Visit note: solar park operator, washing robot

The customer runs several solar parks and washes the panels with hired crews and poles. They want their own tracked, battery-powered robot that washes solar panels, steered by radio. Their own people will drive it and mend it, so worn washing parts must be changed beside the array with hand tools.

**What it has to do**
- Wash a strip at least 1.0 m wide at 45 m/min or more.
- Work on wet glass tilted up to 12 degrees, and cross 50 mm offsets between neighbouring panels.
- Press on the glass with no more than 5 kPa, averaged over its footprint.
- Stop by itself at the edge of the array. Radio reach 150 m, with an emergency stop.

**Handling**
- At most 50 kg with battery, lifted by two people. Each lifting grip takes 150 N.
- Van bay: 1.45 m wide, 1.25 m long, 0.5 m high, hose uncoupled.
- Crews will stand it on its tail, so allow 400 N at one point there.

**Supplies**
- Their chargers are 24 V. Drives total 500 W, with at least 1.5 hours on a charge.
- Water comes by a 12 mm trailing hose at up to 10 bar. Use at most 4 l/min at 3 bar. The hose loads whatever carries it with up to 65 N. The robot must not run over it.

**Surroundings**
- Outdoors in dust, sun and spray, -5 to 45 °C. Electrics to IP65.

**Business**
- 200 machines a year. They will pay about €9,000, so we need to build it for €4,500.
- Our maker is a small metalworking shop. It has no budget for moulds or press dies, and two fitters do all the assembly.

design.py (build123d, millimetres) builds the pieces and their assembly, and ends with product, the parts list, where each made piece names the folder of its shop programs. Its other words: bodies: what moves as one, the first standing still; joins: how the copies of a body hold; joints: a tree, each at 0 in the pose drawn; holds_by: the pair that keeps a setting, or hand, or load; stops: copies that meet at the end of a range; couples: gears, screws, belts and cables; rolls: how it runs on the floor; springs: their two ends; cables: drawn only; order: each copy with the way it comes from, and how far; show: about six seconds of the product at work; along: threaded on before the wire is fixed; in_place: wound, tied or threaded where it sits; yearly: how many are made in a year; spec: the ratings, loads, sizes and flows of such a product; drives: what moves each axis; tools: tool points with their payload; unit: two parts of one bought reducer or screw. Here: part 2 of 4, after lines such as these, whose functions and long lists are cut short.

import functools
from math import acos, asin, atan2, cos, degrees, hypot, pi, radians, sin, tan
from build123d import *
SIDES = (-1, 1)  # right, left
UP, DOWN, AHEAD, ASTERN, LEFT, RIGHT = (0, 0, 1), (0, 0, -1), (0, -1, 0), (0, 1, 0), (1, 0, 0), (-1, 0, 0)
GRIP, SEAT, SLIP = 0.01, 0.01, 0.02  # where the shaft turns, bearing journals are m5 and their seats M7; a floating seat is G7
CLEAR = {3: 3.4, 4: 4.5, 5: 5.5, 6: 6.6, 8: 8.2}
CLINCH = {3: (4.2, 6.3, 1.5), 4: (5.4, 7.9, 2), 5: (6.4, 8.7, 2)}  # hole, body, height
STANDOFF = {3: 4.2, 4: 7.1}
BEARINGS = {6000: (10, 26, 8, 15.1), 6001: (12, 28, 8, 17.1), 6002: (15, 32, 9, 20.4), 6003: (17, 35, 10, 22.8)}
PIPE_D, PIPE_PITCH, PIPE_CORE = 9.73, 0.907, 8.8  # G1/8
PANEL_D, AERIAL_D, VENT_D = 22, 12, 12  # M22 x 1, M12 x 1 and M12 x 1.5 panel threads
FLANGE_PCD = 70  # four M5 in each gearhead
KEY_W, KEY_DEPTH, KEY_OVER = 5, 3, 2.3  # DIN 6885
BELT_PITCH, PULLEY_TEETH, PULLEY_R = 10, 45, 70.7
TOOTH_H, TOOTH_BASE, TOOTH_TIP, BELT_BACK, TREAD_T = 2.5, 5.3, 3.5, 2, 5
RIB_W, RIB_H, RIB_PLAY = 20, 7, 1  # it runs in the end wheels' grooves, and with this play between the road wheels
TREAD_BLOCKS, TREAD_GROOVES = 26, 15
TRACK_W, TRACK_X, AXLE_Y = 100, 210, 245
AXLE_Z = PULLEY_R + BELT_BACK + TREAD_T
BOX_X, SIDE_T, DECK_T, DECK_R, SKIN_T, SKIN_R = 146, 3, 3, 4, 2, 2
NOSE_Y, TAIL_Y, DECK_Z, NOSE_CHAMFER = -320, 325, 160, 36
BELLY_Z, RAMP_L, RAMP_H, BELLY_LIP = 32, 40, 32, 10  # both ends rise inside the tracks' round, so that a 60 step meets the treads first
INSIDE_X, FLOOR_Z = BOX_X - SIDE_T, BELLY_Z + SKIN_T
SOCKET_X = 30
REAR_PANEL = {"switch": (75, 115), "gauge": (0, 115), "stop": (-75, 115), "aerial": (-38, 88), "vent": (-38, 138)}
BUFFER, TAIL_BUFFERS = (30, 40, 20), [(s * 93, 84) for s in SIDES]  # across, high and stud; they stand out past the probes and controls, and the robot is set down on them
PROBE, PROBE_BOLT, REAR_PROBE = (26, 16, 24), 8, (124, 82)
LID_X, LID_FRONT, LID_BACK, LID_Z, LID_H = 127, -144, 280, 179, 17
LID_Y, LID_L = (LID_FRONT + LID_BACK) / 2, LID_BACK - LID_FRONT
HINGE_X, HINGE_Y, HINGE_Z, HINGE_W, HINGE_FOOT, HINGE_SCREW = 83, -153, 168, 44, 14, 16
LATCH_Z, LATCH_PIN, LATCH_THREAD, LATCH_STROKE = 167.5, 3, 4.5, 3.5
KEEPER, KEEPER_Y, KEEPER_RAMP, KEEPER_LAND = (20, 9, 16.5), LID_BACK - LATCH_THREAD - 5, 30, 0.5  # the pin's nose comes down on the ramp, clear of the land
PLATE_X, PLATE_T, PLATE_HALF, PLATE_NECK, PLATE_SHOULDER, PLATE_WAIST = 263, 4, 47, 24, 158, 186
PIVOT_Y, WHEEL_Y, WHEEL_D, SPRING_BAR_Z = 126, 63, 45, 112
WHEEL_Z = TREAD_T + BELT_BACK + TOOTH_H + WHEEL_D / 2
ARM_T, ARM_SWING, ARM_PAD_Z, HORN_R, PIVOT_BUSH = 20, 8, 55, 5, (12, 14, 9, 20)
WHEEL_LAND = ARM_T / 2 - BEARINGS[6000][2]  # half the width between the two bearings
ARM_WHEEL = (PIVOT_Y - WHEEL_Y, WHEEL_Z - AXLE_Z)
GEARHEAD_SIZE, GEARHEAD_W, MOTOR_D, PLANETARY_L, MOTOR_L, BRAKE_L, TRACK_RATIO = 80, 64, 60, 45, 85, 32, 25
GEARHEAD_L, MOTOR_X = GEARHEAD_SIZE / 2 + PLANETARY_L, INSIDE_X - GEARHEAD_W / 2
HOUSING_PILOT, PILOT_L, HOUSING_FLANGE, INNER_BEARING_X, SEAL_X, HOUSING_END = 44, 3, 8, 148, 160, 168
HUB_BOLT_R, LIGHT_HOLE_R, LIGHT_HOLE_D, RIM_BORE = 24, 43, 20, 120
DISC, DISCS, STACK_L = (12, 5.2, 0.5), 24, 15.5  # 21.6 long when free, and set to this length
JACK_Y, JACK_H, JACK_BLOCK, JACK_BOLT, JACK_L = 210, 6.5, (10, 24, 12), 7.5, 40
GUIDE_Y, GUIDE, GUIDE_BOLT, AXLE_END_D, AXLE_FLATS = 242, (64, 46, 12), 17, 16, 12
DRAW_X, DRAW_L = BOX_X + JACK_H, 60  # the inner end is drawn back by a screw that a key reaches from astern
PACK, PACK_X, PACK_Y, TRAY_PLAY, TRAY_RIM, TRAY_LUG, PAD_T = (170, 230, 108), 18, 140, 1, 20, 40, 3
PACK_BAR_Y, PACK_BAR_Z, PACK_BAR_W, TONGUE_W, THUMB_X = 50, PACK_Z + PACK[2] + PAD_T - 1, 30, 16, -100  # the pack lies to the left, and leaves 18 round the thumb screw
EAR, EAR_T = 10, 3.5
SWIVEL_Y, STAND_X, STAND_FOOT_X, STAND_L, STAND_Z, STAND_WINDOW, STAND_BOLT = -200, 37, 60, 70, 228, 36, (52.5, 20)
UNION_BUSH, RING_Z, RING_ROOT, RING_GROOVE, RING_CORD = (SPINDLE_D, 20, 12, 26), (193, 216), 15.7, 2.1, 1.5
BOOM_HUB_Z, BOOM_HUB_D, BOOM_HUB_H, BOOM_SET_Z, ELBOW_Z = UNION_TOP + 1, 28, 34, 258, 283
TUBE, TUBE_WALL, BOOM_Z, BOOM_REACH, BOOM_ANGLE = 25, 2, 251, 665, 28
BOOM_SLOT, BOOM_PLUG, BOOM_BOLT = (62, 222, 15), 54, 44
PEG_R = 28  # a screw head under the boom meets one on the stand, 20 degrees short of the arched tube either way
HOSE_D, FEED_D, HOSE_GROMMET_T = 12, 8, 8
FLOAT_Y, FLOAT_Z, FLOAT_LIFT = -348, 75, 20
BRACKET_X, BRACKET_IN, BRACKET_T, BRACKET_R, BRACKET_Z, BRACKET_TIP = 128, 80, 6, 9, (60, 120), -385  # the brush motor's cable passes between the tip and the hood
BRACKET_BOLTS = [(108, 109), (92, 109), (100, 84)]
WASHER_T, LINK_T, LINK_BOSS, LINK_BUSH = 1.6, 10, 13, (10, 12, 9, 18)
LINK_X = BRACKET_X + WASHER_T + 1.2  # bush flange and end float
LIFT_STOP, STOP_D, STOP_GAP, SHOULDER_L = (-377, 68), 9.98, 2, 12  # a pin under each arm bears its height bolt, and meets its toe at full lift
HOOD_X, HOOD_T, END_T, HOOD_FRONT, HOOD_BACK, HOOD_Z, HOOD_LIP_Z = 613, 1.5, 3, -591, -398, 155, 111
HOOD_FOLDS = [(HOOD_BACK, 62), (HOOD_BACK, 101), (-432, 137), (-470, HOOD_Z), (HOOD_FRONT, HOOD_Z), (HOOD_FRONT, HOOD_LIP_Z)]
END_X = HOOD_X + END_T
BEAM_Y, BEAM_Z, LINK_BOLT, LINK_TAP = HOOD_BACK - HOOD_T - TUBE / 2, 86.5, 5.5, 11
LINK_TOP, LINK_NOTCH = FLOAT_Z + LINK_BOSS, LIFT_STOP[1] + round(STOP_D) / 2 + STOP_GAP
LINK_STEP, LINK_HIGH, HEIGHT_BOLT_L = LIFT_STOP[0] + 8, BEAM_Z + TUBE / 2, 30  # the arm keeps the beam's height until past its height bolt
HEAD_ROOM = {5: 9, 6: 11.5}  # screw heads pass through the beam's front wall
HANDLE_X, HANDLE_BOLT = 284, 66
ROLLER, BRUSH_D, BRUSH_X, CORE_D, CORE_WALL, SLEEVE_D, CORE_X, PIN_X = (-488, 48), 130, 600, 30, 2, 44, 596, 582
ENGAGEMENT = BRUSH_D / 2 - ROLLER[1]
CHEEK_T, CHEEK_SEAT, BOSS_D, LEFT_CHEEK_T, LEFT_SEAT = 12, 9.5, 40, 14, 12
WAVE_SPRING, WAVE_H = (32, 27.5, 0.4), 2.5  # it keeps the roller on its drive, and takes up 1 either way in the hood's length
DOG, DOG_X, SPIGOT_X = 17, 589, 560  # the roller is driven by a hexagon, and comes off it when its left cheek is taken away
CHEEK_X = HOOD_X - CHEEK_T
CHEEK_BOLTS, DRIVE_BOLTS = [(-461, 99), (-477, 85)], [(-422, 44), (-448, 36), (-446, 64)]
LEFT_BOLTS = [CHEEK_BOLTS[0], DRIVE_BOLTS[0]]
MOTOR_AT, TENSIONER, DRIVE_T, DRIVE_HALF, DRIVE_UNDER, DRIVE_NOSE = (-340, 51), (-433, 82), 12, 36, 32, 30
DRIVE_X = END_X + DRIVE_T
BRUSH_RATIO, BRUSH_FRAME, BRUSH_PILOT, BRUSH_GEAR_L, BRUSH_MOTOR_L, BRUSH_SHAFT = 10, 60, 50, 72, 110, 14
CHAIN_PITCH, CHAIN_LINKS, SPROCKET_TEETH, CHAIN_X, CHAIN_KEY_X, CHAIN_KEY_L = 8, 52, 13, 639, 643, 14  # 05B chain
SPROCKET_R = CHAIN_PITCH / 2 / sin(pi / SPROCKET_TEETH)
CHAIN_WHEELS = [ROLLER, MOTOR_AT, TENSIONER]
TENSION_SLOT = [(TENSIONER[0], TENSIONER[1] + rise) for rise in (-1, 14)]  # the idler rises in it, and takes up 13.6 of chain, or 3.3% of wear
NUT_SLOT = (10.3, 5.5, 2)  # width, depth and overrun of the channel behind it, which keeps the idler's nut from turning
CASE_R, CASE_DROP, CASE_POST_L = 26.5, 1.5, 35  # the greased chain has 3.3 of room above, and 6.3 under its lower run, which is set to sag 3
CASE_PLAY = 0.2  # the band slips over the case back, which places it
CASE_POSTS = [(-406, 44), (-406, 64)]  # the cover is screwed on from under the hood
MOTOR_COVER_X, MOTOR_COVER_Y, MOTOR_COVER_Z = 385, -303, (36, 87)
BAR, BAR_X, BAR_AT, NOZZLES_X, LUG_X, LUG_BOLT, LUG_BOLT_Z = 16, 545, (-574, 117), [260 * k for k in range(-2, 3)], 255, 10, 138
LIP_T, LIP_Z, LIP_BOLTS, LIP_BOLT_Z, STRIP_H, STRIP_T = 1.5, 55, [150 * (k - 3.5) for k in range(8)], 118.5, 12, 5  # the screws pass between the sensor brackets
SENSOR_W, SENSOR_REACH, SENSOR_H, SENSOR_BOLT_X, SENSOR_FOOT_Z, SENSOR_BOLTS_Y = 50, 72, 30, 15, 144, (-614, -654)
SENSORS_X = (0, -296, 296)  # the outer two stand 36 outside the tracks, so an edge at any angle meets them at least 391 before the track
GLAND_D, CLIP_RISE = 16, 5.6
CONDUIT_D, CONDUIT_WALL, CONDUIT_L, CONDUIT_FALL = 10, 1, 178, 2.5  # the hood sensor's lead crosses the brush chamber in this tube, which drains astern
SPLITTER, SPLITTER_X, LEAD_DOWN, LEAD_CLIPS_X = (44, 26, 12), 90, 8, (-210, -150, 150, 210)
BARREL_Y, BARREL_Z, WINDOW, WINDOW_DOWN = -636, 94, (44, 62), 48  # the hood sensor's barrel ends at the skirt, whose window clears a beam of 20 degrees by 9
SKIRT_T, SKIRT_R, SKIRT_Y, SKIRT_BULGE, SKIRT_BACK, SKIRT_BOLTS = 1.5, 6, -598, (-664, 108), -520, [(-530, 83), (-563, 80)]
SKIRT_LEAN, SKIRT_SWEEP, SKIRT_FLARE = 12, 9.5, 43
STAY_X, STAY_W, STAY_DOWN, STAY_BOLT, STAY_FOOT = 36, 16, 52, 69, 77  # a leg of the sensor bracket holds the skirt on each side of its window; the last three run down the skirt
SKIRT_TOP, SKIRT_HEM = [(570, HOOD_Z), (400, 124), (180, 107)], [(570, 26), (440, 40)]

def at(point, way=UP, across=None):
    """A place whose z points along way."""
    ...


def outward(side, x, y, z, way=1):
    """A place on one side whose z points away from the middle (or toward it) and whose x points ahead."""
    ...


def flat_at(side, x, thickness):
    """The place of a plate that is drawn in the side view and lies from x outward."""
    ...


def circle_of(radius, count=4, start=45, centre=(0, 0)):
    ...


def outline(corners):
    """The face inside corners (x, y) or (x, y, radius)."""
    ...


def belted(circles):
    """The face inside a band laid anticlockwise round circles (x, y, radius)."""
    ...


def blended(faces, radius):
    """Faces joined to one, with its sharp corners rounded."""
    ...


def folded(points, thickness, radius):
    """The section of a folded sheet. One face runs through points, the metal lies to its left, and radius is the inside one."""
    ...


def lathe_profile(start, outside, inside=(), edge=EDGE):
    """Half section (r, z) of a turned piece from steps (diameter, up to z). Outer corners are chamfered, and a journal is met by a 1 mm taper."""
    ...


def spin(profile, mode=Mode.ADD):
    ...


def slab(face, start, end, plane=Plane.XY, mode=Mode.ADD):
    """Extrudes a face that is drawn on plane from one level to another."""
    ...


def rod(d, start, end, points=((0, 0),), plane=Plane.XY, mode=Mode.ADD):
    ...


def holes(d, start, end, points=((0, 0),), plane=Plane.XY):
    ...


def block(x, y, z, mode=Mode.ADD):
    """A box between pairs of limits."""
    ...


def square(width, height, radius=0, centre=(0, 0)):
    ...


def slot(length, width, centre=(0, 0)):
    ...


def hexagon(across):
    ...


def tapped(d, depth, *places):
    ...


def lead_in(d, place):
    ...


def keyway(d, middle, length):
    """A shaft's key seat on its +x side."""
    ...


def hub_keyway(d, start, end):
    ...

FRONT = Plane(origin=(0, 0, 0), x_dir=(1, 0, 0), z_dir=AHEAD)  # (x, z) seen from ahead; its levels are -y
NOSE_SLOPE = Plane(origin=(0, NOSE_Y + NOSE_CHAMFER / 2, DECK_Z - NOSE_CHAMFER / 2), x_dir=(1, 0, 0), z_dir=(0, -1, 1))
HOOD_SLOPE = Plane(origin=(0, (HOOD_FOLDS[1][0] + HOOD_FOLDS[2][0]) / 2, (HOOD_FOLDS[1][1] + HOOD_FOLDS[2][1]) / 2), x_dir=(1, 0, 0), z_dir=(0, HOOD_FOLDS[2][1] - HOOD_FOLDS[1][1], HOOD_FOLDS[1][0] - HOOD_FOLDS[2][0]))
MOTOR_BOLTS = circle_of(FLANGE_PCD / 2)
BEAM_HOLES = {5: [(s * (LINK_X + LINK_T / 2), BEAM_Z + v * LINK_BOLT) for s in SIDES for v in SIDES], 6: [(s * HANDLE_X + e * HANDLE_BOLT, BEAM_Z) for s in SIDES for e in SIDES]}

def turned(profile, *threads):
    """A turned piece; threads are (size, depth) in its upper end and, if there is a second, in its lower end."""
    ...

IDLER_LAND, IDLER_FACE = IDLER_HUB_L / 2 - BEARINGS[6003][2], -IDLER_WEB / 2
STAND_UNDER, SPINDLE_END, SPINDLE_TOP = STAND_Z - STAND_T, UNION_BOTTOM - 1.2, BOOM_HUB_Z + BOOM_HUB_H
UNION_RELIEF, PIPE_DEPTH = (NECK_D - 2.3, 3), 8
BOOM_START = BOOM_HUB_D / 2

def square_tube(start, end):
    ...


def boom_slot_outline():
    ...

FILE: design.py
def make_boom():
    with BuildPart() as boom:
        square_tube(BOOM_START, BOOM_REACH)
        slab(boom_slot_outline(), 0, TUBE, mode=Mode.SUBTRACT)
        holes(CLEAR[6], -TUBE, 0, [(PEG_R, 0)])
        holes(CLEAR[4], -TUBE, 0, [(BOOM_BOLT, 0)])
    return boom.part


def make_hose_grommet():  # it grips the hose and keeps it off the tube's edges
    size = TUBE - 2 * TUBE_WALL + 0.5
    with BuildPart() as grommet:
        slab(square(size, size, 1), 0, HOSE_GROMMET_T)
        holes(HOSE_D, 0, HOSE_GROMMET_T)
    return grommet.part


# ---------------------------------------------------------------- head

def make_left_bracket():
    low, high = BRACKET_Z
    root = NOSE_Y - BRACKET_R - BRACKET_T - 12
    with BuildPart() as bracket:
        slab(folded([(BRACKET_X, BRACKET_TIP), (BRACKET_X, NOSE_Y), (BRACKET_IN, NOSE_Y)], BRACKET_T, BRACKET_R), low, high)
        slab(outline([(NOSE_Y + 5, low - 5), (NOSE_Y + 5, high), (root + 11, high), (FLOAT_Y - 6, LINK_TOP, 10), (BRACKET_TIP, LINK_TOP, 10), (BRACKET_TIP, low, 8), (root, low), (root, low - 5)]), 0, 2 * BRACKET_X, Plane.YZ, Mode.INTERSECT)
        holes(CLEAR[5], -NOSE_Y, BRACKET_T - NOSE_Y, BRACKET_BOLTS, FRONT)
        holes(CLEAR[8], BRACKET_X - BRACKET_T, BRACKET_X, [(FLOAT_Y, FLOAT_Z), LIFT_STOP], Plane.YZ)
    return bracket.part


def make_right_bracket():
    with BuildPart() as bracket:
        add(mirror(make_left_bracket(), Plane.YZ, mode=Mode.PRIVATE))
    return bracket.part


def head_arm_outline():
    pivot, under, back = Vector(FLOAT_Y, FLOAT_Z), FLOAT_Z - LINK_BOSS, FLOAT_Y + LINK_BOSS
    pin = pivot + (Vector(LIFT_STOP) - pivot).rotate(Axis.Z, FLOAT_LIFT)
    toe, tip = pin.X + STOP_D / 2, pin.Y - 3
    return outline([(HOOD_BACK, LINK_NOTCH, 1), (toe, LINK_NOTCH, 3.5), (toe, tip, 2), (toe + 7, tip, 3), (toe + 15, under, 6), (back, under, 6), (back, LINK_TOP, 3),
                    (LINK_STEP, LINK_TOP, 3.5), (LINK_STEP, LINK_HIGH, 2), (HOOD_BACK, LINK_HIGH, 1)])


def make_head_arm():
    with BuildPart() as arm:
        slab(head_arm_outline(), 0, LINK_T)
        holes(LINK_BUSH[1], 0, LINK_T, [(FLOAT_Y, FLOAT_Z)])
        for z, way in ((0, DOWN), (LINK_T, UP)):
            lead_in(LINK_BUSH[1], at((FLOAT_Y, FLOAT_Z, z), way))
        holes(6, -LINK_HIGH, -LINK_NOTCH, [(LIFT_STOP[0], LINK_T / 2)], FRONT)
        tapped(5, LINK_TAP, *(at((HOOD_BACK, BEAM_Z + v * LINK_BOLT, LINK_T / 2), RIGHT) for v in SIDES))
    return arm.part


LUG_HOLES = [(s * LUG_X + e * LUG_BOLT, LUG_BOLT_Z) for s in SIDES for e in SIDES]
LIP_HOLES, SENSOR_FEET = [(x, LIP_BOLT_Z) for x in LIP_BOLTS], [(s * SENSOR_BOLT_X, SENSOR_FOOT_Z) for s in SIDES]
SENSOR_BOLTS, SENSOR_LEAD = [(s * SENSOR_BOLT_X, y) for y in SENSOR_BOLTS_Y for s in SIDES], (14, 133)
CONDUIT = Axis((SENSOR_LEAD[0], HOOD_FRONT + 0.4, SENSOR_LEAD[1]), (0, 1, -tan(radians(CONDUIT_FALL))))
CONDUIT_EXIT = HOOD_SLOPE.to_local_coords(HOOD_SLOPE.offset(-HOOD_T / 2).intersect(CONDUIT))


def abreast(spots):
    """The spots of the middle hood sensor, repeated at all three."""
    return [(x + a, b) for x in SENSORS_X for a, b in spots]


def make_hood():
    with BuildPart() as hood:
        slab(folded(HOOD_FOLDS, HOOD_T, SKIN_R), -HOOD_X, HOOD_X, Plane.YZ)
        for size, spots in BEAM_HOLES.items():
            holes(CLEAR[size], -HOOD_BACK, HOOD_T - HOOD_BACK, spots, FRONT)
        holes(CLEAR[4], -HOOD_FRONT - HOOD_T, -HOOD_FRONT, LUG_HOLES + LIP_HOLES, FRONT)
        holes(CLINCH[4][0], -HOOD_FRONT - HOOD_T, -HOOD_FRONT, abreast(SENSOR_FEET), FRONT)
        holes(CONDUIT_D + 0.4, -HOOD_FRONT - HOOD_T, -HOOD_FRONT, abreast([SENSOR_LEAD]), FRONT)
        holes(15, HOOD_Z - HOOD_T, HOOD_Z, [(0, BAR_AT[0])])
        for x in SENSORS_X:
            slab(belted([(x + CONDUIT_EXIT.X, CONDUIT_EXIT.Y + e * 3, CONDUIT_D / 2 + 0.2) for e in SIDES]), -HOOD_T, 0, HOOD_SLOPE, Mode.SUBTRACT)
    return hood.part


def make_conduit():
    with BuildPart() as conduit:
        rod(CONDUIT_D, 0, CONDUIT_L)
        holes(CONDUIT_D - 2 * CONDUIT_WALL, 0, CONDUIT_L)
    return conduit.part


def make_end_plate():
    proud = [(y + a, z + b, 3) for (y, z), (a, b) in zip(HOOD_FOLDS[1:5], ((2, 1), (1, 2), (0, 2), (0, 2)))]
    with BuildPart() as plate:
        slab(outline([(HOOD_BACK + 2, 26, 6), *proud, (HOOD_FRONT, HOOD_LIP_Z - 1, 3), (HOOD_FRONT + 12, 70, 4), (-460, 70, 6), (-460, 26, 6)]), 0, END_T)
        holes(CLEAR[5], 0, END_T, CHEEK_BOLTS[1:] + CASE_POSTS)
        holes(CLEAR[6], 0, END_T, DRIVE_BOLTS[1:])
        holes(CLINCH[5][0], 0, END_T, LEFT_BOLTS)  # screws pass through these on the right, and the left plate has nuts in them
        holes(CLINCH[4][0], 0, END_T, SKIRT_BOLTS)
    return plate.part


def make_head_beam():
    with BuildPart() as beam:
        square_tube(-HOOD_X, HOOD_X)
        for size, spots in BEAM_HOLES.items():
            holes(CLEAR[size], -TUBE, 0, [(x, z - BEAM_Z) for x, z in spots], FRONT)
            holes(HEAD_ROOM[size], 0, TUBE, [(x, z - BEAM_Z) for x, z in spots], FRONT)
    return beam.part


def make_motor_cover():
    (low, top), bend = MOTOR_COVER_Z, SKIN_R + HOOD_T
    with BuildPart() as cover:
        slab(folded([(MOTOR_COVER_Y, low), (MOTOR_COVER_Y, top), (HOOD_BACK, top)], HOOD_T, SKIN_R), -HOOD_X, -MOTOR_COVER_X - bend, Plane.YZ)
        slab(folded([(-MOTOR_COVER_X, low), (-MOTOR_COVER_X, top), (-HOOD_X, top)], HOOD_T, SKIN_R), bend - MOTOR_COVER_Y, -HOOD_BACK, FRONT)
        block((-HOOD_X, -MOTOR_COVER_X - HOOD_T - 0.2), (MOTOR_COVER_Y - HOOD_T, MOTOR_COVER_Y), (low, top - bend))
        block((-MOTOR_COVER_X - HOOD_T, -MOTOR_COVER_X), (HOOD_BACK, MOTOR_COVER_Y - HOOD_T - 0.2), (low, top - bend))
        holes(GLAND_D + 0.3, -MOTOR_COVER_X - HOOD_T, -MOTOR_COVER_X, [MOTOR_AT], Plane.YZ)
    return cover.part


def cheek_outline():
    return belted([(*ROLLER, 23), (*DRIVE_BOLTS[1], 11), (*DRIVE_BOLTS[0], 10), (*CHEEK_BOLTS[0], 9), (*CHEEK_BOLTS[1], 11)])


def boss_outline():
    return Pos(*ROLLER) * Face(Wire.make_circle((BOSS_D - 0.05) / 2))


def make_right_cheek():  # two bearings take the chain's overhang, and its boss pilots the drive plate
    with BuildPart() as cheek:
        slab(cheek_outline(), -HOOD_X, -CHEEK_X)
        slab(boss_outline(), -DRIVE_X, -HOOD_X)
        holes(27, -CHEEK_X, -DRIVE_X, [ROLLER])
        for level, way in ((-CHEEK_X, 1), (-DRIVE_X, -1)):
            holes(32 - SEAT, level, level - way * CHEEK_SEAT, [ROLLER])
            lead_in(32, at((*ROLLER, level), (0, 0, way)))
        holes(5, -CHEEK_X, -HOOD_X, CHEEK_BOLTS)
        holes(6, -CHEEK_X, -HOOD_X, DRIVE_BOLTS)
    return cheek.part


def make_left_cheek():  # it is screwed on from outside, and the roller's bearing floats in it
    with BuildPart() as cheek:
        slab(cheek_outline(), 0, LEFT_CHEEK_T)
        holes(27, 0, LEFT_CHEEK_T, [ROLLER])
        holes(32 + SLIP, 0, LEFT_SEAT, [ROLLER])
        lead_in(32, at((*ROLLER, 0), DOWN))
        holes(CLEAR[5], 0, LEFT_CHEEK_T, LEFT_BOLTS)
    return cheek.part


BRUSH_BOLTS, BOLT_SINK = circle_of(FLANGE_PCD / 2, centre=MOTOR_AT), (9.5, 5.5)
NUT_SLOT_ENDS = [(y, z + e * NUT_SLOT[2]) for e, (y, z) in zip(SIDES, TENSION_SLOT)]


def drive_plate_outline():  # its underside runs on from the round nose as one smooth skid
    (y, z), low = MOTOR_AT, MOTOR_AT[1] - DRIVE_UNDER
    pad = outline([(ROLLER[0], low), (y + DRIVE_HALF - 6, low, 7), (y + DRIVE_HALF, z - 10, 20), (y + DRIVE_HALF, z + DRIVE_HALF, 7), (y - DRIVE_HALF, z + DRIVE_HALF, 7), (y - DRIVE_HALF, z), (ROLLER[0], z)])
    return blended([pad, belted([(*ROLLER, DRIVE_NOSE), (*MOTOR_AT, 18)]), belted([(TENSIONER[0] + 9, z, 20), (*TENSION_SLOT[1], 12)])], 6.5)


def make_drive_plate():
    with BuildPart() as plate:
        slab(drive_plate_outline(), 0, DRIVE_T)
        holes(BRUSH_PILOT + 0.1, 0, DRIVE_T, [MOTOR_AT])
        holes(BOSS_D, 0, DRIVE_T, [ROLLER])
        holes(CLEAR[5], 0, DRIVE_T, BRUSH_BOLTS)
        holes(BOLT_SINK[0], 0, BOLT_SINK[1], BRUSH_BOLTS)
        holes(CLEAR[6], 0, DRIVE_T, DRIVE_BOLTS)
        slab(belted([(*end, CLEAR[6] / 2) for end in TENSION_SLOT]), 0, DRIVE_T, mode=Mode.SUBTRACT)
        slab(belted([(*end, NUT_SLOT[0] / 2) for end in NUT_SLOT_ENDS]), DRIVE_T - NUT_SLOT[1], DRIVE_T, mode=Mode.SUBTRACT)
        holes(CLEAR[5], 0, DRIVE_T, CASE_POSTS)
    return plate.part


def case_outline(inset=0):
    return belted([(y, z - CASE_DROP, CASE_R - inset) for y, z in (ROLLER, MOTOR_AT, TENSION_SLOT[1])])


def make_case_back():
    with BuildPart() as back:
        slab(case_outline(HOOD_T + CASE_PLAY), 0, SKIN_T)
        holes(18, 0, SKIN_T, [ROLLER, MOTOR_AT])
        holes(CLEAR[6], 0, SKIN_T, DRIVE_BOLTS)
        slab(belted([(*end, CLEAR[6] / 2) for end in TENSION_SLOT]), 0, SKIN_T, mode=Mode.SUBTRACT)
        holes(CLEAR[5], 0, SKIN_T, CASE_POSTS)
    return back.part


def make_case_face():
    with BuildPart() as face:
        slab(case_outline(), 0, HOOD_T)
    return face.part


CASE_DEPTH = CASE_POST_L + SKIN_T - CASE_PLAY


def make_case_band():
    seam = Plane(origin=((ROLLER[0] + MOTOR_AT[0]) / 2, (ROLLER[1] + MOTOR_AT[1]) / 2, 0), x_dir=(MOTOR_AT[0] - ROLLER[0], MOTOR_AT[1] - ROLLER[1], 0), z_dir=UP)
    with BuildPart() as band:
        slab(case_outline(), 0, CASE_DEPTH)
        slab(case_outline(HOOD_T), 0, CASE_DEPTH, mode=Mode.SUBTRACT)
        slab(square(0.4, CASE_R, 0, (0, -CASE_R)), 0, CASE_DEPTH, seam, Mode.SUBTRACT)  # the seam lies underneath
    return band.part


JOURNAL_X, LEFT_JOURNAL_X, PIN_D = CHEEK_X + CHEEK_SEAT - BEARINGS[6002][2], END_X + LEFT_SEAT - WAVE_H - BEARINGS[6002][2], 5
ROLLER_PIN_L, STUB_PIN_L = 40, 28  # the stub's pin lies under the sleeve
SPIGOT, DOG_BAR, DOG_HOLE = (CORE_D - 2 * CORE_WALL - 0.2, CORE_X), 20, circle_of((DOG + 0.1) / 2 / cos(pi / 6), 6, 30)  # the spigots are bonded into the tube
ROLLER_HUB = lathe_profile(SPIGOT_X, [SPIGOT, (CORE_D, BRUSH_X)], [(DOG, BRUSH_X)])
IDLE_STUB = lathe_profile(SPIGOT_X, [SPIGOT, (CORE_D, BRUSH_X), (19, LEFT_JOURNAL_X), (15 + GRIP, LEFT_JOURNAL_X + CHEEK_SEAT)])
DRIVE_STUB = [(DOG / 2 - 0.5, DOG_X), (DOG_BAR / 2, DOG_X + 2)] + lathe_profile(DOG_X, [(DOG_BAR, JOURNAL_X), (15 + GRIP, DRIVE_X), (BRUSH_SHAFT - 0.04, CHAIN_KEY_X + 10)])[2:]


def make_roller_tube():
    with BuildPart() as tube:
        rod(CORE_D, 0.5 - CORE_X, CORE_X - 0.5)  # the pins, not the sawn ends, place the spigots
        holes(CORE_D - 2 * CORE_WALL, -CORE_X, CORE_X)
        holes(PIN_D, -CORE_D, CORE_D, [(0, s * PIN_X) for s in SIDES], Plane.YZ)
    return tube.part


def make_roller_hub():
    with BuildPart() as hub:
        spin(ROLLER_HUB)
        slab(outline(DOG_HOLE), SPIGOT_X, BRUSH_X, mode=Mode.SUBTRACT)
        holes(PIN_D, -CORE_D, CORE_D, [(0, PIN_X)], Plane.YZ)
    return hub.part


def make_idle_stub():
    with BuildPart() as stub:
        spin(IDLE_STUB)
        holes(PIN_D, -CORE_D, CORE_D, [(0, PIN_X)], Plane.YZ)
    return stub.part


def dog_outline():
    return Rot(0, 0, 30) * hexagon(DOG - 0.05)


def make_drive_stub():
    with BuildPart() as stub:
        spin(DRIVE_STUB)
        slab(Face(Wire.make_circle(DOG_BAR), [dog_outline().outer_wire()]), DOG_X, BRUSH_X, mode=Mode.SUBTRACT)
        keyway(BRUSH_SHAFT, CHAIN_KEY_X, CHAIN_KEY_L)
    return stub.part


def make_spray_bar():
    with BuildPart() as bar:
        slab(square(BAR, BAR, 1), -BAR_X, BAR_X, Plane.YZ)
        holes(PIPE_CORE, -BAR_X, BAR_X, plane=Plane.YZ)
        for s in SIDES:
            holes(PIPE_D, s * (BAR_X - PIPE_DEPTH), s * BAR_X, plane=Plane.YZ)
        holes(PIPE_D, 0, BAR)
        holes(PIPE_D, -BAR, 0, [(x, 0) for x in NOZZLES_X])
    return bar.part


HOOD_WALL, BAR_TOP = HOOD_FRONT + HOOD_T, BAR_AT[1] + BAR / 2


def make_spray_lug():
    with BuildPart() as lug:
        slab(folded([(HOOD_WALL, LUG_BOLT_Z + 9), (HOOD_WALL, BAR_TOP), (BAR_AT[0] + 3, BAR_TOP)], SKIN_T, SKIN_R), -LUG_BOLT - 8, LUG_BOLT + 8, Plane.YZ)
        holes(CLINCH[4][0], -HOOD_WALL - SKIN_T, -HOOD_WALL, [(e * LUG_BOLT, LUG_BOLT_Z) for e in SIDES], FRONT)
    return lug.part


def make_splash_lip():
    with BuildPart() as lip:
        block((-BRUSH_X, BRUSH_X), (LIP_Z - LIP_BOLT_Z, STRIP_H / 2), (0, LIP_T))
        holes(CLEAR[4], 0, LIP_T, [(x, 0) for x in LIP_BOLTS])
    return lip.part


def make_clamp_strip():
    with BuildPart() as strip:
        block((-BRUSH_X, BRUSH_X), (-STRIP_H / 2, STRIP_H / 2), (-STRIP_T / 2, STRIP_T / 2))
        holes(4, -STRIP_T, STRIP_T, [(x, 0) for x in LIP_BOLTS])
    return strip.part


SKIRT_MIDDLE = Plane(origin=(0, *SKIRT_BULGE), x_dir=LEFT, z_dir=(0, -1, -tan(radians(SKIRT_FLARE))))
SKIRT_WINDOW = Plane(Location(SKIRT_MIDDLE) * Pos(0, -WINDOW_DOWN, 0))
STAY_BOLTS = [(s * STAY_X, -STAY_BOLT) for s in SIDES]


def make_sensor_bracket():
    tip, low, reach = HOOD_FRONT - SENSOR_REACH, HOOD_Z - SENSOR_H, STAY_X + STAY_W / 2
    heel, toe = (SKIRT_MIDDLE.from_local_coords((0, -down)) for down in (STAY_DOWN, STAY_FOOT))
    heel_in, toe_in = (spot - SKIRT_MIDDLE.z_dir * SKIN_T for spot in (heel, toe))
    knee = heel.Z + (HOOD_FRONT - heel.Y) * tan(radians(SKIRT_FLARE))
    leg = folded([(toe_in.Y, toe_in.Z), (heel_in.Y, heel_in.Z), (HOOD_FRONT, knee), (HOOD_FRONT, low)], SKIN_T, SKIN_R)
    with BuildPart() as bracket:
        slab(folded([(HOOD_FRONT, low), (HOOD_FRONT, HOOD_Z), (tip, HOOD_Z)], SKIN_T, SKIN_R), -SENSOR_W / 2, SENSOR_W / 2, Plane.YZ)
        slab(square(SENSOR_W, 2 * SENSOR_REACH, 5, (0, HOOD_FRONT)), low, HOOD_Z, mode=Mode.INTERSECT)
        block((-reach, reach), (HOOD_FRONT - SKIN_T, HOOD_FRONT), (HOOD_LIP_Z + 2, low + 2))
        for s in SIDES:
            slab(leg, s * STAY_X - STAY_W / 2, s * STAY_X + STAY_W / 2, Plane.YZ)
        holes(CLEAR[3], HOOD_Z - SKIN_T, HOOD_Z, SENSOR_BOLTS)
        holes(CLEAR[4], -HOOD_FRONT, SKIN_T - HOOD_FRONT, SENSOR_FEET, FRONT)
        holes(8, -HOOD_FRONT, SKIN_T - HOOD_FRONT, [SENSOR_LEAD], FRONT)
        holes(CLINCH[4][0], -SKIN_T, 0, STAY_BOLTS, SKIRT_MIDDLE)
    return bracket.part


def skirt_face():
    """The skirt's inner face: a wing on each end plate, and a front that bows out and leans forward in the middle."""
    with BuildPart() as form:
        block((-END_X, END_X), (-800, SKIRT_BACK + 50), (-20, 200))
        for s in SIDES:
            split(bisect_by=Plane(origin=(s * (END_X - SKIRT_R), SKIRT_Y, HOOD_LIP_Z), z_dir=(s * tan(radians(SKIRT_SWEEP)), -1, -tan(radians(SKIRT_LEAN)))), keep=Keep.BOTTOM)
        fillet([e for e in form.edges() if abs(abs(e.center().X) - END_X) < 0.01 and e.center().Y < SKIRT_BACK and abs(e.tangent_at().Z) > 0.5], SKIRT_R)
        split(bisect_by=Plane.XY.offset(SKIRT_HEM[0][1] - 2), keep=Keep.TOP)
        split(bisect_by=SKIRT_MIDDLE, keep=Keep.BOTTOM)
        fillet([e for e in form.edges() if abs(SKIRT_MIDDLE.to_local_coords(e.center()).Z) < 0.01 and abs(e.center().X) > 100], 5 * SKIRT_R)
    half = [(x, z, 200) for x, z in SKIRT_HEM[::-1]] + [(END_X + 20, SKIRT_HEM[0][1]), (END_X + 20, HOOD_Z)] + [(x, z, 200) for x, z in SKIRT_TOP]
    band = Solid.extrude(FRONT.offset(-SKIRT_BACK) * outline(half + [(-p[0], *p[1:]) for p in half[::-1]]), (0, -300, 0))
    return Shell([piece for face in form.faces() if (kept := face & band) for piece in kept.faces()])

def make_skirt():
    with BuildPart() as skirt:
        add(Solid.thicken(skirt_face(), SKIRT_T))
        holes(CLEAR[4], -2 * END_X, 2 * END_X, SKIRT_BOLTS, Plane.YZ)
        holes(CLEAR[4], 0, SKIRT_T, abreast(STAY_BOLTS), SKIRT_MIDDLE)
        for x in SENSORS_X:  # the sensors look through, and the outer windows reach up over the skirt's crease
            slab(square(*WINDOW, 16, (x, 0)), -10 * SKIRT_T, 2 * SKIRT_T, SKIRT_WINDOW, Mode.SUBTRACT)
    return skirt.part


# ---------------------------------------------------------------- bought parts

HEADS = {"ISO7380": {3: (5.7, 1.65, 2), 4: (7.6, 2.2, 2.5), 5: (9.5, 2.75, 3), 6: (10.5, 3.3, 4), 8: (14, 4.4, 5)}, "ISO4762": {5: (8.5, 5, 4), 6: (10, 6, 5), 8: (13, 8, 6)}}  # across, high, key
HEXAGONS = {5: (8, 3.5)}  # across flats, high
NUTS = {"ISO4032 M4": (4, 7, 3.2), "ISO4032 M5": (5, 8, 4.7), "ISO4032 M6": (6, 10, 5.2), "ISO4032 M8": (8, 13, 6.8), "ISO4035 M6": (6, 10, 3.2), "ISO4035 M8": (8, 13, 4), "ISO10511 M4": (4, 7, 5), "ISO7040 M5": (5, 8, 6.2)}  # thread, across flats, high
WASHERS = {"ISO7089 M5": (5.3, 10, 1), "ISO7089 M6": (6.4, 12, WASHER_T), "ISO7089 M8": (8.4, 16, WASHER_T), "wide washer DIN 9021 M5, A2": (5.3, 15, 1.2), "wide washer DIN 9021 M8, A2": (8.4, 24, 2)}


def make_ring(bore, outside, high):
    with BuildPart() as ring:
        rod(outside, 0, high)
        holes(bore, 0, high)
    return ring.part


def make_nut(thread, across, high):
    with BuildPart() as nut:
        slab(hexagon(across), 0, high)
        holes(thread, 0, high)
    return nut.part


def size_of(standard):
    """Thread and length."""
    return (*map(int, standard.split()[1][1:].split("x")), 0)[:2]


@functools.cache
def make_fastener(name):
    if name in NUTS:
        return make_nut(*NUTS[name])
    if name in WASHERS:
        return make_ring(*WASHERS[name])
    kind, (d, length) = name.split()[0], size_of(name)
    with BuildPart() as fastener:
        if kind == "CLINCH":
            rod(CLINCH[d][0], -0.9, 0)
            rod(CLINCH[d][1], 0, CLINCH[d][2])
            holes(d, -1, CLINCH[d][2])
        elif kind == "STANDOFF":
            rod(STANDOFF[d], 0, length)
            holes(d, 0, length)
        elif kind == "STUD":  # its flat head sinks flush into the sheet
            spin([(0, 0), (d / 2, 0), (d / 2, length - 0.12 * d), (0.38 * d, length), (0, length)])
        else:
            tip = [(0, -length), (0.38 * d, -length), (d / 2, 0.12 * d - length), (d / 2, 0)]
            across, high, key = HEADS[kind][d] if kind in HEADS else (d, 0, d / 2)
            head = {"ISO7380": [(across / 2, 0), (across / 2, 0.2 * high), (0.38 * across, 0.7 * high), (0.22 * across, high)], "ISO4762": [(across / 2, 0), (across / 2, 0.9 * high), (0.45 * across, high)]}
            spin(tip + head.get(kind, []) + [(0, high)])
            if kind == "ISO4017":
                slab(hexagon(HEXAGONS[d][0]), 0, HEXAGONS[d][1])
            else:
                slab(hexagon(key), high - 0.5 * d, high, mode=Mode.SUBTRACT)
    return fastener.part


def make_inner_ring(number):
    bore, _, wide, race = BEARINGS[number]
    return turned(lathe_profile(0, [(race, wide)], [(bore, wide)], 0.3))


def make_outer_ring(number):
    _, outside, wide, race = BEARINGS[number]
    return turned([(race / 2 + 0.05, 0.3), (outside / 2 - 2, 0.3), (outside / 2 - 2, 0), (outside / 2 - 0.3, 0), (outside / 2, 0.3), (outside / 2, wide - 0.3), (outside / 2 - 0.3, wide), (outside / 2 - 2, wide), (outside / 2 - 2, wide - 0.3), (race / 2 + 0.05, wide - 0.3)])


def make_bush(bore, outside, length, flange):  # ISO 3547 sizes; the bore is E10 once the bush is pressed in
    with BuildPart() as bush:
        rod(outside + 0.05, -length, 0)
        rod(flange, 0, 1)
        holes(bore + 0.1, -length, 1)
    return bush.part


def make_key(length):
    with BuildPart() as key:
        slab(slot(length, KEY_W), 0, KEY_W)
    return key.part


def make_lip_seal():
    return turned([(10, 0), (11.5, 0), (13, 5), (15.5, 5), (15.5, 0), (17.5, 0), (17.5, 7), (11.5, 7), (10, 1)])


def make_wave_spring(waves=3, press=0.2):
    outside, bore, thick = WAVE_SPRING
    rise = (WAVE_H + press - thick) / 2
    rims = [Edge.make_spline([Vector(*spot, rise * (1 + cos(waves * radians(10 * k)))) for k, spot in enumerate(circle_of(d / 2, 36, 0))], periodic=True) for d in (bore, outside - 0.05)]
    with BuildPart() as spring:
        add(Solid.extrude(Face.make_surface_from_curves(*rims), (0, 0, thick)))
    return spring.part


def make_disc_springs():
    (outside, bore, thick), pitch = DISC, STACK_L / DISCS
    rim = [(outside / 2 - thick * (k % 2), k * pitch) for k in range(DISCS + 1)]
    return turned(rim + [(bore / 2, STACK_L), (bore / 2, 0)])


def make_o_ring():
    with BuildPart() as ring:
        Torus((RING_ROOT - 0.2 + RING_CORD) / 2, RING_CORD / 2)
    return ring.part


def on_track(count, radius):
    """Evenly spaced places round the track at that distance from the wheel centres, counted on the pitch line from the front; x points outward."""
    pitch_r = BELT_PITCH * PULLEY_TEETH / 2 / pi
    quarter, run, places = pi * pitch_r / 2, 2 * AXLE_Y, []
    for k in range(count):
        s = (k * (4 * quarter + 2 * run) / count + 2 * quarter + run) % (4 * quarter + 2 * run) - 2 * quarter - run
        way, s = 1 if s >= 0 else -1, abs(s)
        along = min(max(s - quarter, 0), run)
        places.append(Pos(along - AXLE_Y, 0) * Rot(0, 0, 180 - way * degrees((s - along) / pitch_r)) * Pos(radius, 0))
    return places


def track_outline(radius):
    return slot(2 * (AXLE_Y + radius), 2 * radius).outer_wire()


def make_track_belt():
    tooth = [(0.04, TOOTH_BASE / 2), (-TOOTH_H, TOOTH_TIP / 2), (-TOOTH_H, -TOOTH_TIP / 2), (0.04, -TOOTH_BASE / 2)]
    teeth = outline([tuple((place * Pos(*corner)).position)[:2] for place in on_track(PULLEY_TEETH + 4 * AXLE_Y // BELT_PITCH, PULLEY_R) for corner in tooth])
    with BuildPart() as belt:
        slab(Face(track_outline(PULLEY_R + BELT_BACK), [teeth.outer_wire()]), -TRACK_W / 2, TRACK_W / 2)
        slab(Face(track_outline(PULLEY_R + 1), [track_outline(PULLEY_R - RIB_H)]), -RIB_W / 2, RIB_W / 2)
    return belt.part


def make_track_tread():
    step = TRACK_W / (TREAD_GROOVES + 1)
    with BuildPart() as tread:
        slab(Face(track_outline(AXLE_Z), [track_outline(PULLEY_R + BELT_BACK)]), -TRACK_W / 2, TRACK_W / 2)
        with Locations(*((0, 0, (k + 1) * step - TRACK_W / 2 - 1) for k in range(TREAD_GROOVES))):
            add(Solid.extrude(Face(track_outline(AXLE_Z + 1), [track_outline(AXLE_Z - 1.5)]), (0, 0, 2)), mode=Mode.SUBTRACT)
        with Locations(*on_track(TREAD_BLOCKS, AXLE_Z)):
            Box(6, 3, TRACK_W, mode=Mode.SUBTRACT)
    return tread.part


PINION_D, CARRIER_D, CARRIER_L = 8, 30, 34  # the gearmotors' insides


def make_track_gearhead():  # a bevel box, with the planetary stage behind it
    middle = -GEARHEAD_W / 2
    with BuildPart() as case:
        slab(square(GEARHEAD_SIZE, GEARHEAD_SIZE, 10), -GEARHEAD_W, 0)
        rod(MOTOR_D, -GEARHEAD_L, 0, [(0, middle)], Plane.YZ)
        holes(HOUSING_PILOT + 0.02, -PILOT_L - 0.5, 0)
        holes(25.1, 4 - GEARHEAD_W, 0)
        holes(2 * CARRIER_L + 0.2, middle - 8, middle + 8)
        holes(PINION_D + 1, -GEARHEAD_L, 0, [(0, middle)], Plane.YZ)
        holes(5, -15, 0, MOTOR_BOLTS)
    return case.part


def make_track_output():
    with BuildPart() as output:
        rod(25, 4.1 - GEARHEAD_W, -PILOT_L - 1)
        rod(2 * CARRIER_L, -GEARHEAD_W / 2 - 7.9, 7.9 - GEARHEAD_W / 2)
        holes(15, -GEARHEAD_W, 0)
        hub_keyway(15, -GEARHEAD_W, 0)
    return output.part


def motor_inside(start, end):
    holes(PINION_D + 0.1, start, end)
    holes(41, start + 7, end - 9)


def make_track_motor():
    with BuildPart() as motor:
        rod(MOTOR_D, -GEARHEAD_L - MOTOR_L, -GEARHEAD_L)
        motor_inside(-GEARHEAD_L - MOTOR_L, -GEARHEAD_L)
    return motor.part


def make_rotor(gearhead, motor, tail):
    with BuildPart() as rotor:
        rod(PINION_D, -gearhead - motor - tail, -CARRIER_L - 0.5)
        rod(40, -gearhead - motor + 7.1, -gearhead - 9.1)
    return rotor.part


def make_track_brake():
    with BuildPart() as brake:
        rod(MOTOR_D - 2, -GEARHEAD_L - MOTOR_L - BRAKE_L, -GEARHEAD_L - MOTOR_L)
        holes(PINION_D + 0.1, -GEARHEAD_L - MOTOR_L - BRAKE_L + 4, 0)
    return brake.part


def make_brush_gearhead():
    with BuildPart() as case:
        rod(BRUSH_FRAME, -BRUSH_GEAR_L, 0)
        slab(square(BRUSH_FRAME + 1, BRUSH_FRAME + 1, 7), -14, 0)
        rod(BRUSH_PILOT, 0, 3)
        holes(CARRIER_D + 0.1, -CARRIER_L, -2)
        holes(BRUSH_SHAFT + 0.1, -2, 3)
        holes(PINION_D + 1, -BRUSH_GEAR_L, 0)
        holes(5, -12, 0, MOTOR_BOLTS)
    return case.part


def make_brush_output():
    with BuildPart() as output:
        rod(CARRIER_D, 0.1 - CARRIER_L, -2.1)
        rod(BRUSH_SHAFT - 0.02, -3, CHAIN_KEY_X + 9 - END_X)
        keyway(BRUSH_SHAFT, CHAIN_KEY_X - END_X, CHAIN_KEY_L)
    return output.part


def make_brush_motor():
    with BuildPart() as motor:
        rod(BRUSH_FRAME, -BRUSH_GEAR_L - BRUSH_MOTOR_L, -BRUSH_GEAR_L)
        motor_inside(-BRUSH_GEAR_L - BRUSH_MOTOR_L + 12, -BRUSH_GEAR_L)
    return motor.part


def sprocket_teeth():
    with Locations((0, 0, CHAIN_X)):
        Cylinder(SPROCKET_R + 2, 2.6)
    for k in range(SPROCKET_TEETH):
        slab(Rot(0, 0, 360 * k / SPROCKET_TEETH) * belted([(SPROCKET_R, 0, 2.75), (SPROCKET_R + 4, 0, 4.2)]), CHAIN_X - 2, CHAIN_X + 2, mode=Mode.SUBTRACT)


SPROCKET_SET_X, IDLER_STUD_END = CHAIN_X + 8, CHAIN_X + 7.3


def make_sprocket():
    with BuildPart() as sprocket:
        sprocket_teeth()
        rod(24, CHAIN_X, CHAIN_X + 13)
        holes(BRUSH_SHAFT, CHAIN_X - 2, CHAIN_X + 13)
        hub_keyway(BRUSH_SHAFT, CHAIN_X - 2, CHAIN_X + 13)
        holes(4, -12, 0, [(0, SPROCKET_SET_X)], FRONT)
    return sprocket.part


def make_idler_sprocket():
    with BuildPart() as sprocket:
        sprocket_teeth()
        rod(24, CHAIN_X - 4.9, CHAIN_X + 4.9)
        holes(16.05, CHAIN_X - 5, CHAIN_X + 5)
    return sprocket.part


def make_idler_stud():
    with BuildPart() as stud:
        rod(20, DRIVE_X + SKIN_T, CHAIN_X - 5)
        rod(16, CHAIN_X - 5, CHAIN_X + 5)
        rod(20, CHAIN_X + 5, IDLER_STUD_END)
        holes(6.3, DRIVE_X, IDLER_STUD_END)
    return stud.part


def chain_outline(radius):
    return belted([(*wheel, radius) for wheel in CHAIN_WHEELS])


def chain_rollers():
    path = chain_outline(SPROCKET_R).outer_wire()
    return [path.position_at(k / CHAIN_LINKS) for k in range(CHAIN_LINKS)]


def sprocket_place(wheel):
    """Turned so that a tooth gap takes the roller in the middle of the wrap."""
    middle, centre = sum((Vector(*w) for w in CHAIN_WHEELS), Vector()) / 3, Vector(*wheel)
    roller = max(chain_rollers(), key=lambda spot: (spot - centre).dot(centre - middle)) - centre
    return at((0, *wheel), RIGHT, (0, roller.X, roller.Y))


def make_chain():
    plates = (chain_outline(SPROCKET_R + 3.5) - chain_outline(SPROCKET_R - 3.5)).faces()[0]
    with BuildPart() as chain:
        for s in SIDES:
            slab(plates, s * 2.4 - 0.9, s * 2.4 + 0.9)
        rod(5, -1.5, 1.5, [(spot.X, spot.Y) for spot in chain_rollers()])
    return chain.part


def make_bristle_sleeve(sections=13, rows=12):
    length, root, tip = 2 * BRUSH_X / sections, SLEEVE_D / 2 - 1, BRUSH_D / 2 - ENGAGEMENT
    row = ((root, -11), (36, -7), (tip, 16), (tip, 30), (34, 1), (root, -2))  # radius, degrees of lag
    star = outline([circle_of(radius, 1, 360 * (k + 0.75) / rows + lag)[0] for k in range(rows) for radius, lag in row])
    with BuildPart() as sleeve:
        rod(SLEEVE_D, -BRUSH_X, BRUSH_X)
        with Locations(*(Pos(0, 0, k * length - BRUSH_X + 0.5) * Rot(0, 0, 180 / rows * (k % 2)) for k in range(sections))):
            add(Solid.extrude(star, (0, 0, length - 1)))
        holes(CORE_D + 0.3, -BRUSH_X, BRUSH_X)
        holes(PIN_D, -BRUSH_D / 2, BRUSH_D / 2, [(0, PIN_X)], Plane.YZ)  # pinned at the driven end only: the other grows 5 in the sun, and has 11 of room
    return sleeve.part


def make_spring_pin(length):
    with BuildPart() as pin:
        rod(PIN_D, -length / 2, length / 2)
        holes(3, -length / 2, length / 2)
    return pin.part


def make_shoulder_screw(d, thread, length, head):
    with BuildPart() as screw:
        spin(lathe_profile(-SHOULDER_L - length, [(thread, -SHOULDER_L), (d, 0), head]))
        slab(hexagon(round(d / 2)), head[1] - 4, head[1], mode=Mode.SUBTRACT)
    return screw.part


def make_thumb_screw():
    return turned(lathe_profile(-10, [(5, 0), (10, 7.5), (20, 11.5)]))


def make_case_post():
    with BuildPart() as post:
        rod(7.1, 0, CASE_POST_L)
        holes(5, 0, 15)
    return post.part


def make_handle():
    half = HANDLE_BOLT + 13
    with BuildPart() as handle:
        slab(outline([(-half, 0), (13 - HANDLE_BOLT, 0), (13 - HANDLE_BOLT, 27, 9), (HANDLE_BOLT - 13, 27, 9), (HANDLE_BOLT - 13, 0), (half, 0), (half, 42, 16), (-half, 42, 16)]), -10, 10, FRONT)
        fillet([e for e in handle.edges() if abs(e.center().Y) > 9.9 and e.center().Z > 1], 3.5)
        holes(6, 0, 15, [(e * HANDLE_BOLT, 0) for e in SIDES])
    return handle.part


def make_hinge_base():
    low = DECK_Z - HINGE_Z
    with BuildPart() as base:
        slab(outline([(-8, low), (6, low), (6, 6, 5.9), (-8, 6, 5.9)]), -10, 10, Plane.YZ)
        block((-HINGE_W / 2, HINGE_W / 2), (-HINGE_FOOT - 6, -7), (low, low + 3))
        holes(5.1, -10, 10, plane=Plane.YZ)
        holes(CLEAR[4], low, 0, [(e * HINGE_SCREW, -HINGE_FOOT) for e in SIDES])
    return base.part


def make_hinge_leaf():
    reach = LID_FRONT - HINGE_Y
    with BuildPart() as leaf:
        for start in (-HINGE_W / 2, 10.2):
            slab(outline([(-6, -6, 5.9), (reach, -6), (reach, 6), (-6, 6, 5.9)]), start, start + HINGE_W / 2 - 10.2, Plane.YZ)
        rod(5, -11, 11, plane=Plane.YZ)
        holes(4, -reach, 1, [(e * HINGE_SCREW, 0) for e in SIDES], FRONT)
    return leaf.part


def make_latch_body():
    with BuildPart() as body:
        slab(hexagon(8), 0, 6)
        rod(5, -LATCH_THREAD, 0)
        holes(LATCH_PIN + 0.05, -LATCH_THREAD, 6)
    return body.part


def make_latch_pin():
    tip, nose = -LATCH_THREAD - LATCH_STROKE, LATCH_PIN / 2
    with BuildPart() as pin:
        spin([(0, tip), (nose, tip, nose - 0.2), (nose, 6), (4, 6), (4, 14, 1), (0, 14)])
        with Locations(at((0, 0, 22), ASTERN)):
            Torus(11, 1)  # a finger hooks into this ring
    return pin.part


def make_beacon():
    return turned([(0, -12), (PANEL_D / 2, -12), (PANEL_D / 2, 0), (23, 0), (23, 8), (22, 8), (21, 24, 10), (0, 24)])


PANEL_DEPTH, SOCKET_DEPTH, PLUG_L = 36, 15, 52
MOTOR_KEYS, SENSOR_KEYS = (90,), (30, 150)  # neither plug enters the other's socket


def make_panel_unit(*front):
    return turned(lathe_profile(-PANEL_DEPTH, [(PANEL_D - 1, -14), (PANEL_D, 0), *front]))


def make_main_switch():
    with BuildPart() as switch:
        add(make_panel_unit((34, 5), (22, 10)))
        slab(slot(38, 8), 10, 22)
    return switch.part


def make_aerial():
    return turned(lathe_profile(-10, [(AERIAL_D, 0), (26, 6), (20, 24)], edge=1))


def make_vent():
    with BuildPart() as vent:
        spin(lathe_profile(-10, [(VENT_D, 0), (16, 8)]))
        slab(hexagon(17), 0, 3)
    return vent.part


def make_probe():
    wide, high, deep = PROBE
    with BuildPart() as probe:
        slab(square(wide, high - 2, 2, (0, -1)), 0, deep)
        rod(14, -high / 2, 0, [(0, deep / 2)], FRONT)  # the face that looks down
        holes(3, 0, 8, [(e * PROBE_BOLT, 0) for e in SIDES])
    return probe.part


def make_buffer():
    across, high, stud = BUFFER
    return turned([(0, -stud), (3, -stud), (4, 1 - stud), (4, 0), (across / 2, 0), (across / 2, high, 3), (0, high)])


def make_splitter():
    with BuildPart() as splitter:
        slab(square(*SPLITTER[:2], 3), 0, SPLITTER[2])
    return splitter.part


def keyed_insert(keys, play, mode):
    rod(14 - play, 7 + play, 16, mode=mode)
    for angle in keys:
        slab(Rot(0, 0, angle) * square(4 - play, 2.5 - play, 0, (6.5, 0)), 7 + play, 16, mode=mode)


def make_socket(keys):
    with BuildPart() as socket:
        spin(lathe_profile(-SOCKET_DEPTH, [(PANEL_D, 0), (28, 3), (20, 15)]))
        keyed_insert(keys, 0, Mode.SUBTRACT)
    return socket.part


def make_plug_shell(keys):
    with BuildPart() as shell:
        spin([(10, 3), (15, 3), (16, 4), (16, 30), (13, 34), (0, 34), (0, 15.5), (10, 15.5)])
        keyed_insert(keys, 0.2, Mode.ADD)
        with Locations(at((0, 15, 13), ASTERN)):  # the button that frees its lock
            add(turned([(0, 0), (5.5, 0), (5.5, 6, 2), (0, 6)]))
    return shell.part


def make_plug_gland():
    return turned([(0, 34), (11, 34), (11, 43), (8, PLUG_L), (0, PLUG_L)])


CAP_RING, CAP_Z = 1.5, 97


def make_dust_cap():
    spot = lambda down, out: tuple(NOSE_SLOPE.from_local_coords((0, -down, out)))[1:]
    knee = spot(NOSE_CHAMFER / 2 ** 0.5 + 4, CAP_RING)
    with BuildPart() as cap:
        rod(34, 0, CAP_RING, plane=NOSE_SLOPE)
        slab(folded([spot(14, CAP_RING), knee, (knee[0], CAP_Z)], CAP_RING, 4), -2.5, 2.5, Plane.YZ)
        with Locations(at((0, NOSE_Y - 2, CAP_Z), AHEAD)):
            add(turned([(10, 0), (13, 0), (13, 11, 2), (0, 11), (0, 8), (10, 8)]))
        holes(PANEL_D + 0.1, 0, CAP_RING, plane=NOSE_SLOPE)
    return cap.part


def make_battery():
    with BuildPart() as pack:
        slab(square(*PACK[:2], 6), 0, PACK[2])
        block((-22, 22), (-PACK[1] / 2 - 8, 0), (PACK[2] - 26, PACK[2] - 10))  # keyed plug
        block((-70, 70), (-12, 12), (PACK[2], PACK[2] + 2))  # carrying strap
    return pack.part


def make_unit(size, terminals=0):
    """A cased electric unit with a fixing ear at each end, and a terminal strip across its top at each end."""
    wide, long, high = size
    with BuildPart() as unit:
        slab(square(min(wide, 30), long + 2 * EAR, 3), 0, EAR_T)
        block((-wide / 2, wide / 2), (-long / 2, long / 2), (0, high - 5))
        for e in SIDES:
            block((2 - wide / 2, wide / 2 - 2), (e * 3, e * (long / 2 - 2)) if not terminals else (e * (long / 2 - terminals), e * (long / 2 - 2)), (0, high))
        holes(CLEAR[4], 0, EAR_T, [(0, e * (long + EAR) / 2) for e in SIDES])
    return unit.part


RECEIVER, RECEIVER_AT, HOOD_SENSOR, SENSOR_SLEEVE = (40, 24, 14), (36, 88), (40, 52, 26), HOOD_WALL + 1


def make_receiver():
    with BuildPart() as receiver:
        slab(square(*RECEIVER[:2], 2), 0, RECEIVER[2])
    return receiver.part


def make_hood_sensor():
    wide, long, high = HOOD_SENSOR
    top, middle = HOOD_Z - SKIN_T, sum(SENSOR_BOLTS_Y) / 2
    with BuildPart() as sensor:
        slab(square(wide, long, 3, (0, middle)), top - high, top)
        rod(18, BARREL_Z, top - high, [(0, BARREL_Y)])
        rod(7.5, -SENSOR_SLEEVE, -middle, [SENSOR_LEAD], FRONT)  # its lead's sleeve enters the conduit
        holes(3, top - 8, top, SENSOR_BOLTS)
    return sensor.part


def make_fitting(steps, bore, hexagon_from=None, thread=5):
    """A G1/8 fitting; steps are (diameter, up to z) above its seat, and hexagon_from is (across flats, from, to)."""
    with BuildPart() as fitting:
        spin(lathe_profile(-thread, [(PIPE_D, 0), *steps], edge=0.3))
        if hexagon_from:
            slab(hexagon(hexagon_from[0]), *hexagon_from[1:])
        for d, end in bore:
            holes(d, -thread, end)
    return fitting.part


ELBOW_OUT, COUPLING_L, OUTLET_L, INLET_L = 26, 40, 31, 40


def make_elbow():
    high = ELBOW_Z - SPINDLE_TOP
    with BuildPart() as elbow:
        add(make_fitting([(13, high + 6)], [(6, high + 3)], (13, 0, 4), 7))
        rod(12, 0, ELBOW_OUT, [(0, high)], Plane.YZ)
        slab(Pos(0, high) * hexagon(14), ELBOW_OUT - 9, ELBOW_OUT, Plane.YZ)
        holes(5.5, 0, ELBOW_OUT, [(0, high)], Plane.YZ)
        holes(PIPE_D, ELBOW_OUT - 8, ELBOW_OUT, [(0, high)], Plane.YZ)
        holes(6, -7, high + 3)
    return elbow.part


def make_gland(d, cable):
    with BuildPart() as gland:
        spin(lathe_profile(-8, [(d, 0), (d - 1, 6), (d + 4, 22)]))
        slab(hexagon(d + 3), 0, 3.5)
        holes(cable + 0.5, -8, 22)
    return gland.part


def make_grommet():
    bore = CONDUIT_D / 2 - CONDUIT_WALL
    return turned([(2.6, -6), (bore - 0.4, -6), (bore + 0.1, -5), (bore + 0.1, 0), (CONDUIT_D / 2, 0), (CONDUIT_D / 2, 2, 1), (2.6, 2)])


def make_cable_clip():
    with BuildPart() as clip:
        slab(square(13, 13, 2), 0, 1.8)
        rod(9.6, -3, 3, [(0, CLIP_RISE)], FRONT)
        holes(7.2, -3, 3, [(0, CLIP_RISE)], FRONT)
    return clip.part


# ---------------------------------------------------------------- where each copy sits, and on which body

NAME = {-1: "right", 1: "left"}
STATIONS = [(s, e, f"{NAME[s]} {'front' if e < 0 else 'rear'}") for s in SIDES for e in SIDES]
PLATE_OUT = PLATE_X + PLATE_T
HERE = Location()


def on(body, *places):
    return [(body, place) for place in places]


def both(body, x, spots, way=1, turn=HERE):
    """Copies on both sides at the side-view spots; a body's name may hold {} for the side."""
    return [(body.format(NAME[s]), outward(s, x, y, z, way) * turn) for s in SIDES for y, z in spots]


def ahead_of(body, y, spots, way=AHEAD):
    return on(body, *(at((x, y, z), way, LEFT) for x, z in spots))


def above(body, z, spots, way=UP):
    return on(body, *(at((x, y, z), way, LEFT) for x, y in spots))


def swing_arm_place(s, e):
    return at((s * TRACK_X, e * PIVOT_Y, AXLE_Z), (-e, 0, 0), (0, -e, 0))


def on_wheels(body, offset, way=1):
    """Two copies at each road wheel station, that far to either side of the track's middle."""
    return [(f"{station} {body}", at((s * TRACK_X + v * offset, e * WHEEL_Y, WHEEL_Z), (v * way, 0, 0), AHEAD)) for s, e, station in STATIONS for v in SIDES]


def key_place(d, x):
    return at((d / 2 - KEY_DEPTH, 0, x), LEFT, UP)


FRONT_AXLE, REAR_AXLE = [(-AXLE_Y, AXLE_Z)], [(AXLE_Y, AXLE_Z)]
PULLEY_BOLTS = circle_of(HUB_BOLT_R, centre=FRONT_AXLE[0])
LID_PLACE, SWIVEL = Pos(0, LID_Y, LID_Z), Pos(0, SWIVEL_Y, 0)
BOOM, BOOM_STOP = SWIVEL * Rot(0, 0, 90 + BOOM_ANGLE), (0, SWIVEL_Y - PEG_R)
SOCKETS = [Location(NOSE_SLOPE) * Pos(s * SOCKET_X, 0, CAP_RING) for s in SIDES]
BRUSH_DRIVE, ROLLER_PLACE = sprocket_place(MOTOR_AT), sprocket_place(ROLLER)
ROLLER_ENDS = [ROLLER_PLACE, ROLLER_PLACE * Rot(180, 0, 0)]
BRUSH_FACE = outward(-1, END_X, *MOTOR_AT)
CONDUIT_PLACE = at(CONDUIT.position, CONDUIT.direction, LEFT)
SENSOR_PLACES = [Pos(x, 0, 0) for x in SENSORS_X]
MOTOR_PLACES = [at((s * MOTOR_X, -AXLE_Y, AXLE_Z), AHEAD) for s in SIDES]
WHEEL_BEARING_WAY = [(station, swing_arm_place(s, e) * Pos(*ARM_WHEEL, z)) for s, e, station in STATIONS for z in (-ARM_T / 2, WHEEL_LAND)]
ROLLER_BEARINGS = [ROLLER_ENDS[end] * Pos(0, 0, x) for end, x in ((0, JOURNAL_X), (0, DRIVE_X - CHEEK_SEAT), (1, LEFT_JOURNAL_X))]
IDLER_BEARINGS = [(NAME[s], outward(s, TRACK_X + v * IDLER_LAND, AXLE_Y, AXLE_Z, v)) for s in SIDES for v in SIDES]
panel = lambda name, inside=False: ahead_of("frame", TAIL_Y - DECK_T * inside, [REAR_PANEL[name]], AHEAD if inside else ASTERN)
TRAY, PACK_BAR = Pos(PACK_X, PACK_Y, 0), Pos(PACK_X, PACK_Y + PACK_BAR_Y, PACK_BAR_Z)
HEIGHT_BOLTS = [(s * (LINK_X + LINK_T / 2), LIFT_STOP[0]) for s in SIDES]
GUIDE_BACK, JACK_BACK = GUIDE_Y + GUIDE[0] / 2, JACK_Y + JACK_BLOCK[0] / 2
DRAW_SCREWS, JACK_SCREWS = ([(s * x, AXLE_Z) for s in SIDES] for x in (DRAW_X, PLATE_OUT + JACK_H))

AT = {
    "Box side": on("frame", *(flat_at(s, INSIDE_X, SIDE_T) for s in SIDES)),
    "Deck": on("frame", HERE),
    "Belly": on("frame", Pos(0, 0, BELLY_Z)),
    "Hatch rim": on("frame", Pos(0, LID_Y, DECK_Z)),
    "Latch keeper": on("frame", at((0, KEEPER_Y, DECK_Z), ASTERN, RIGHT)),
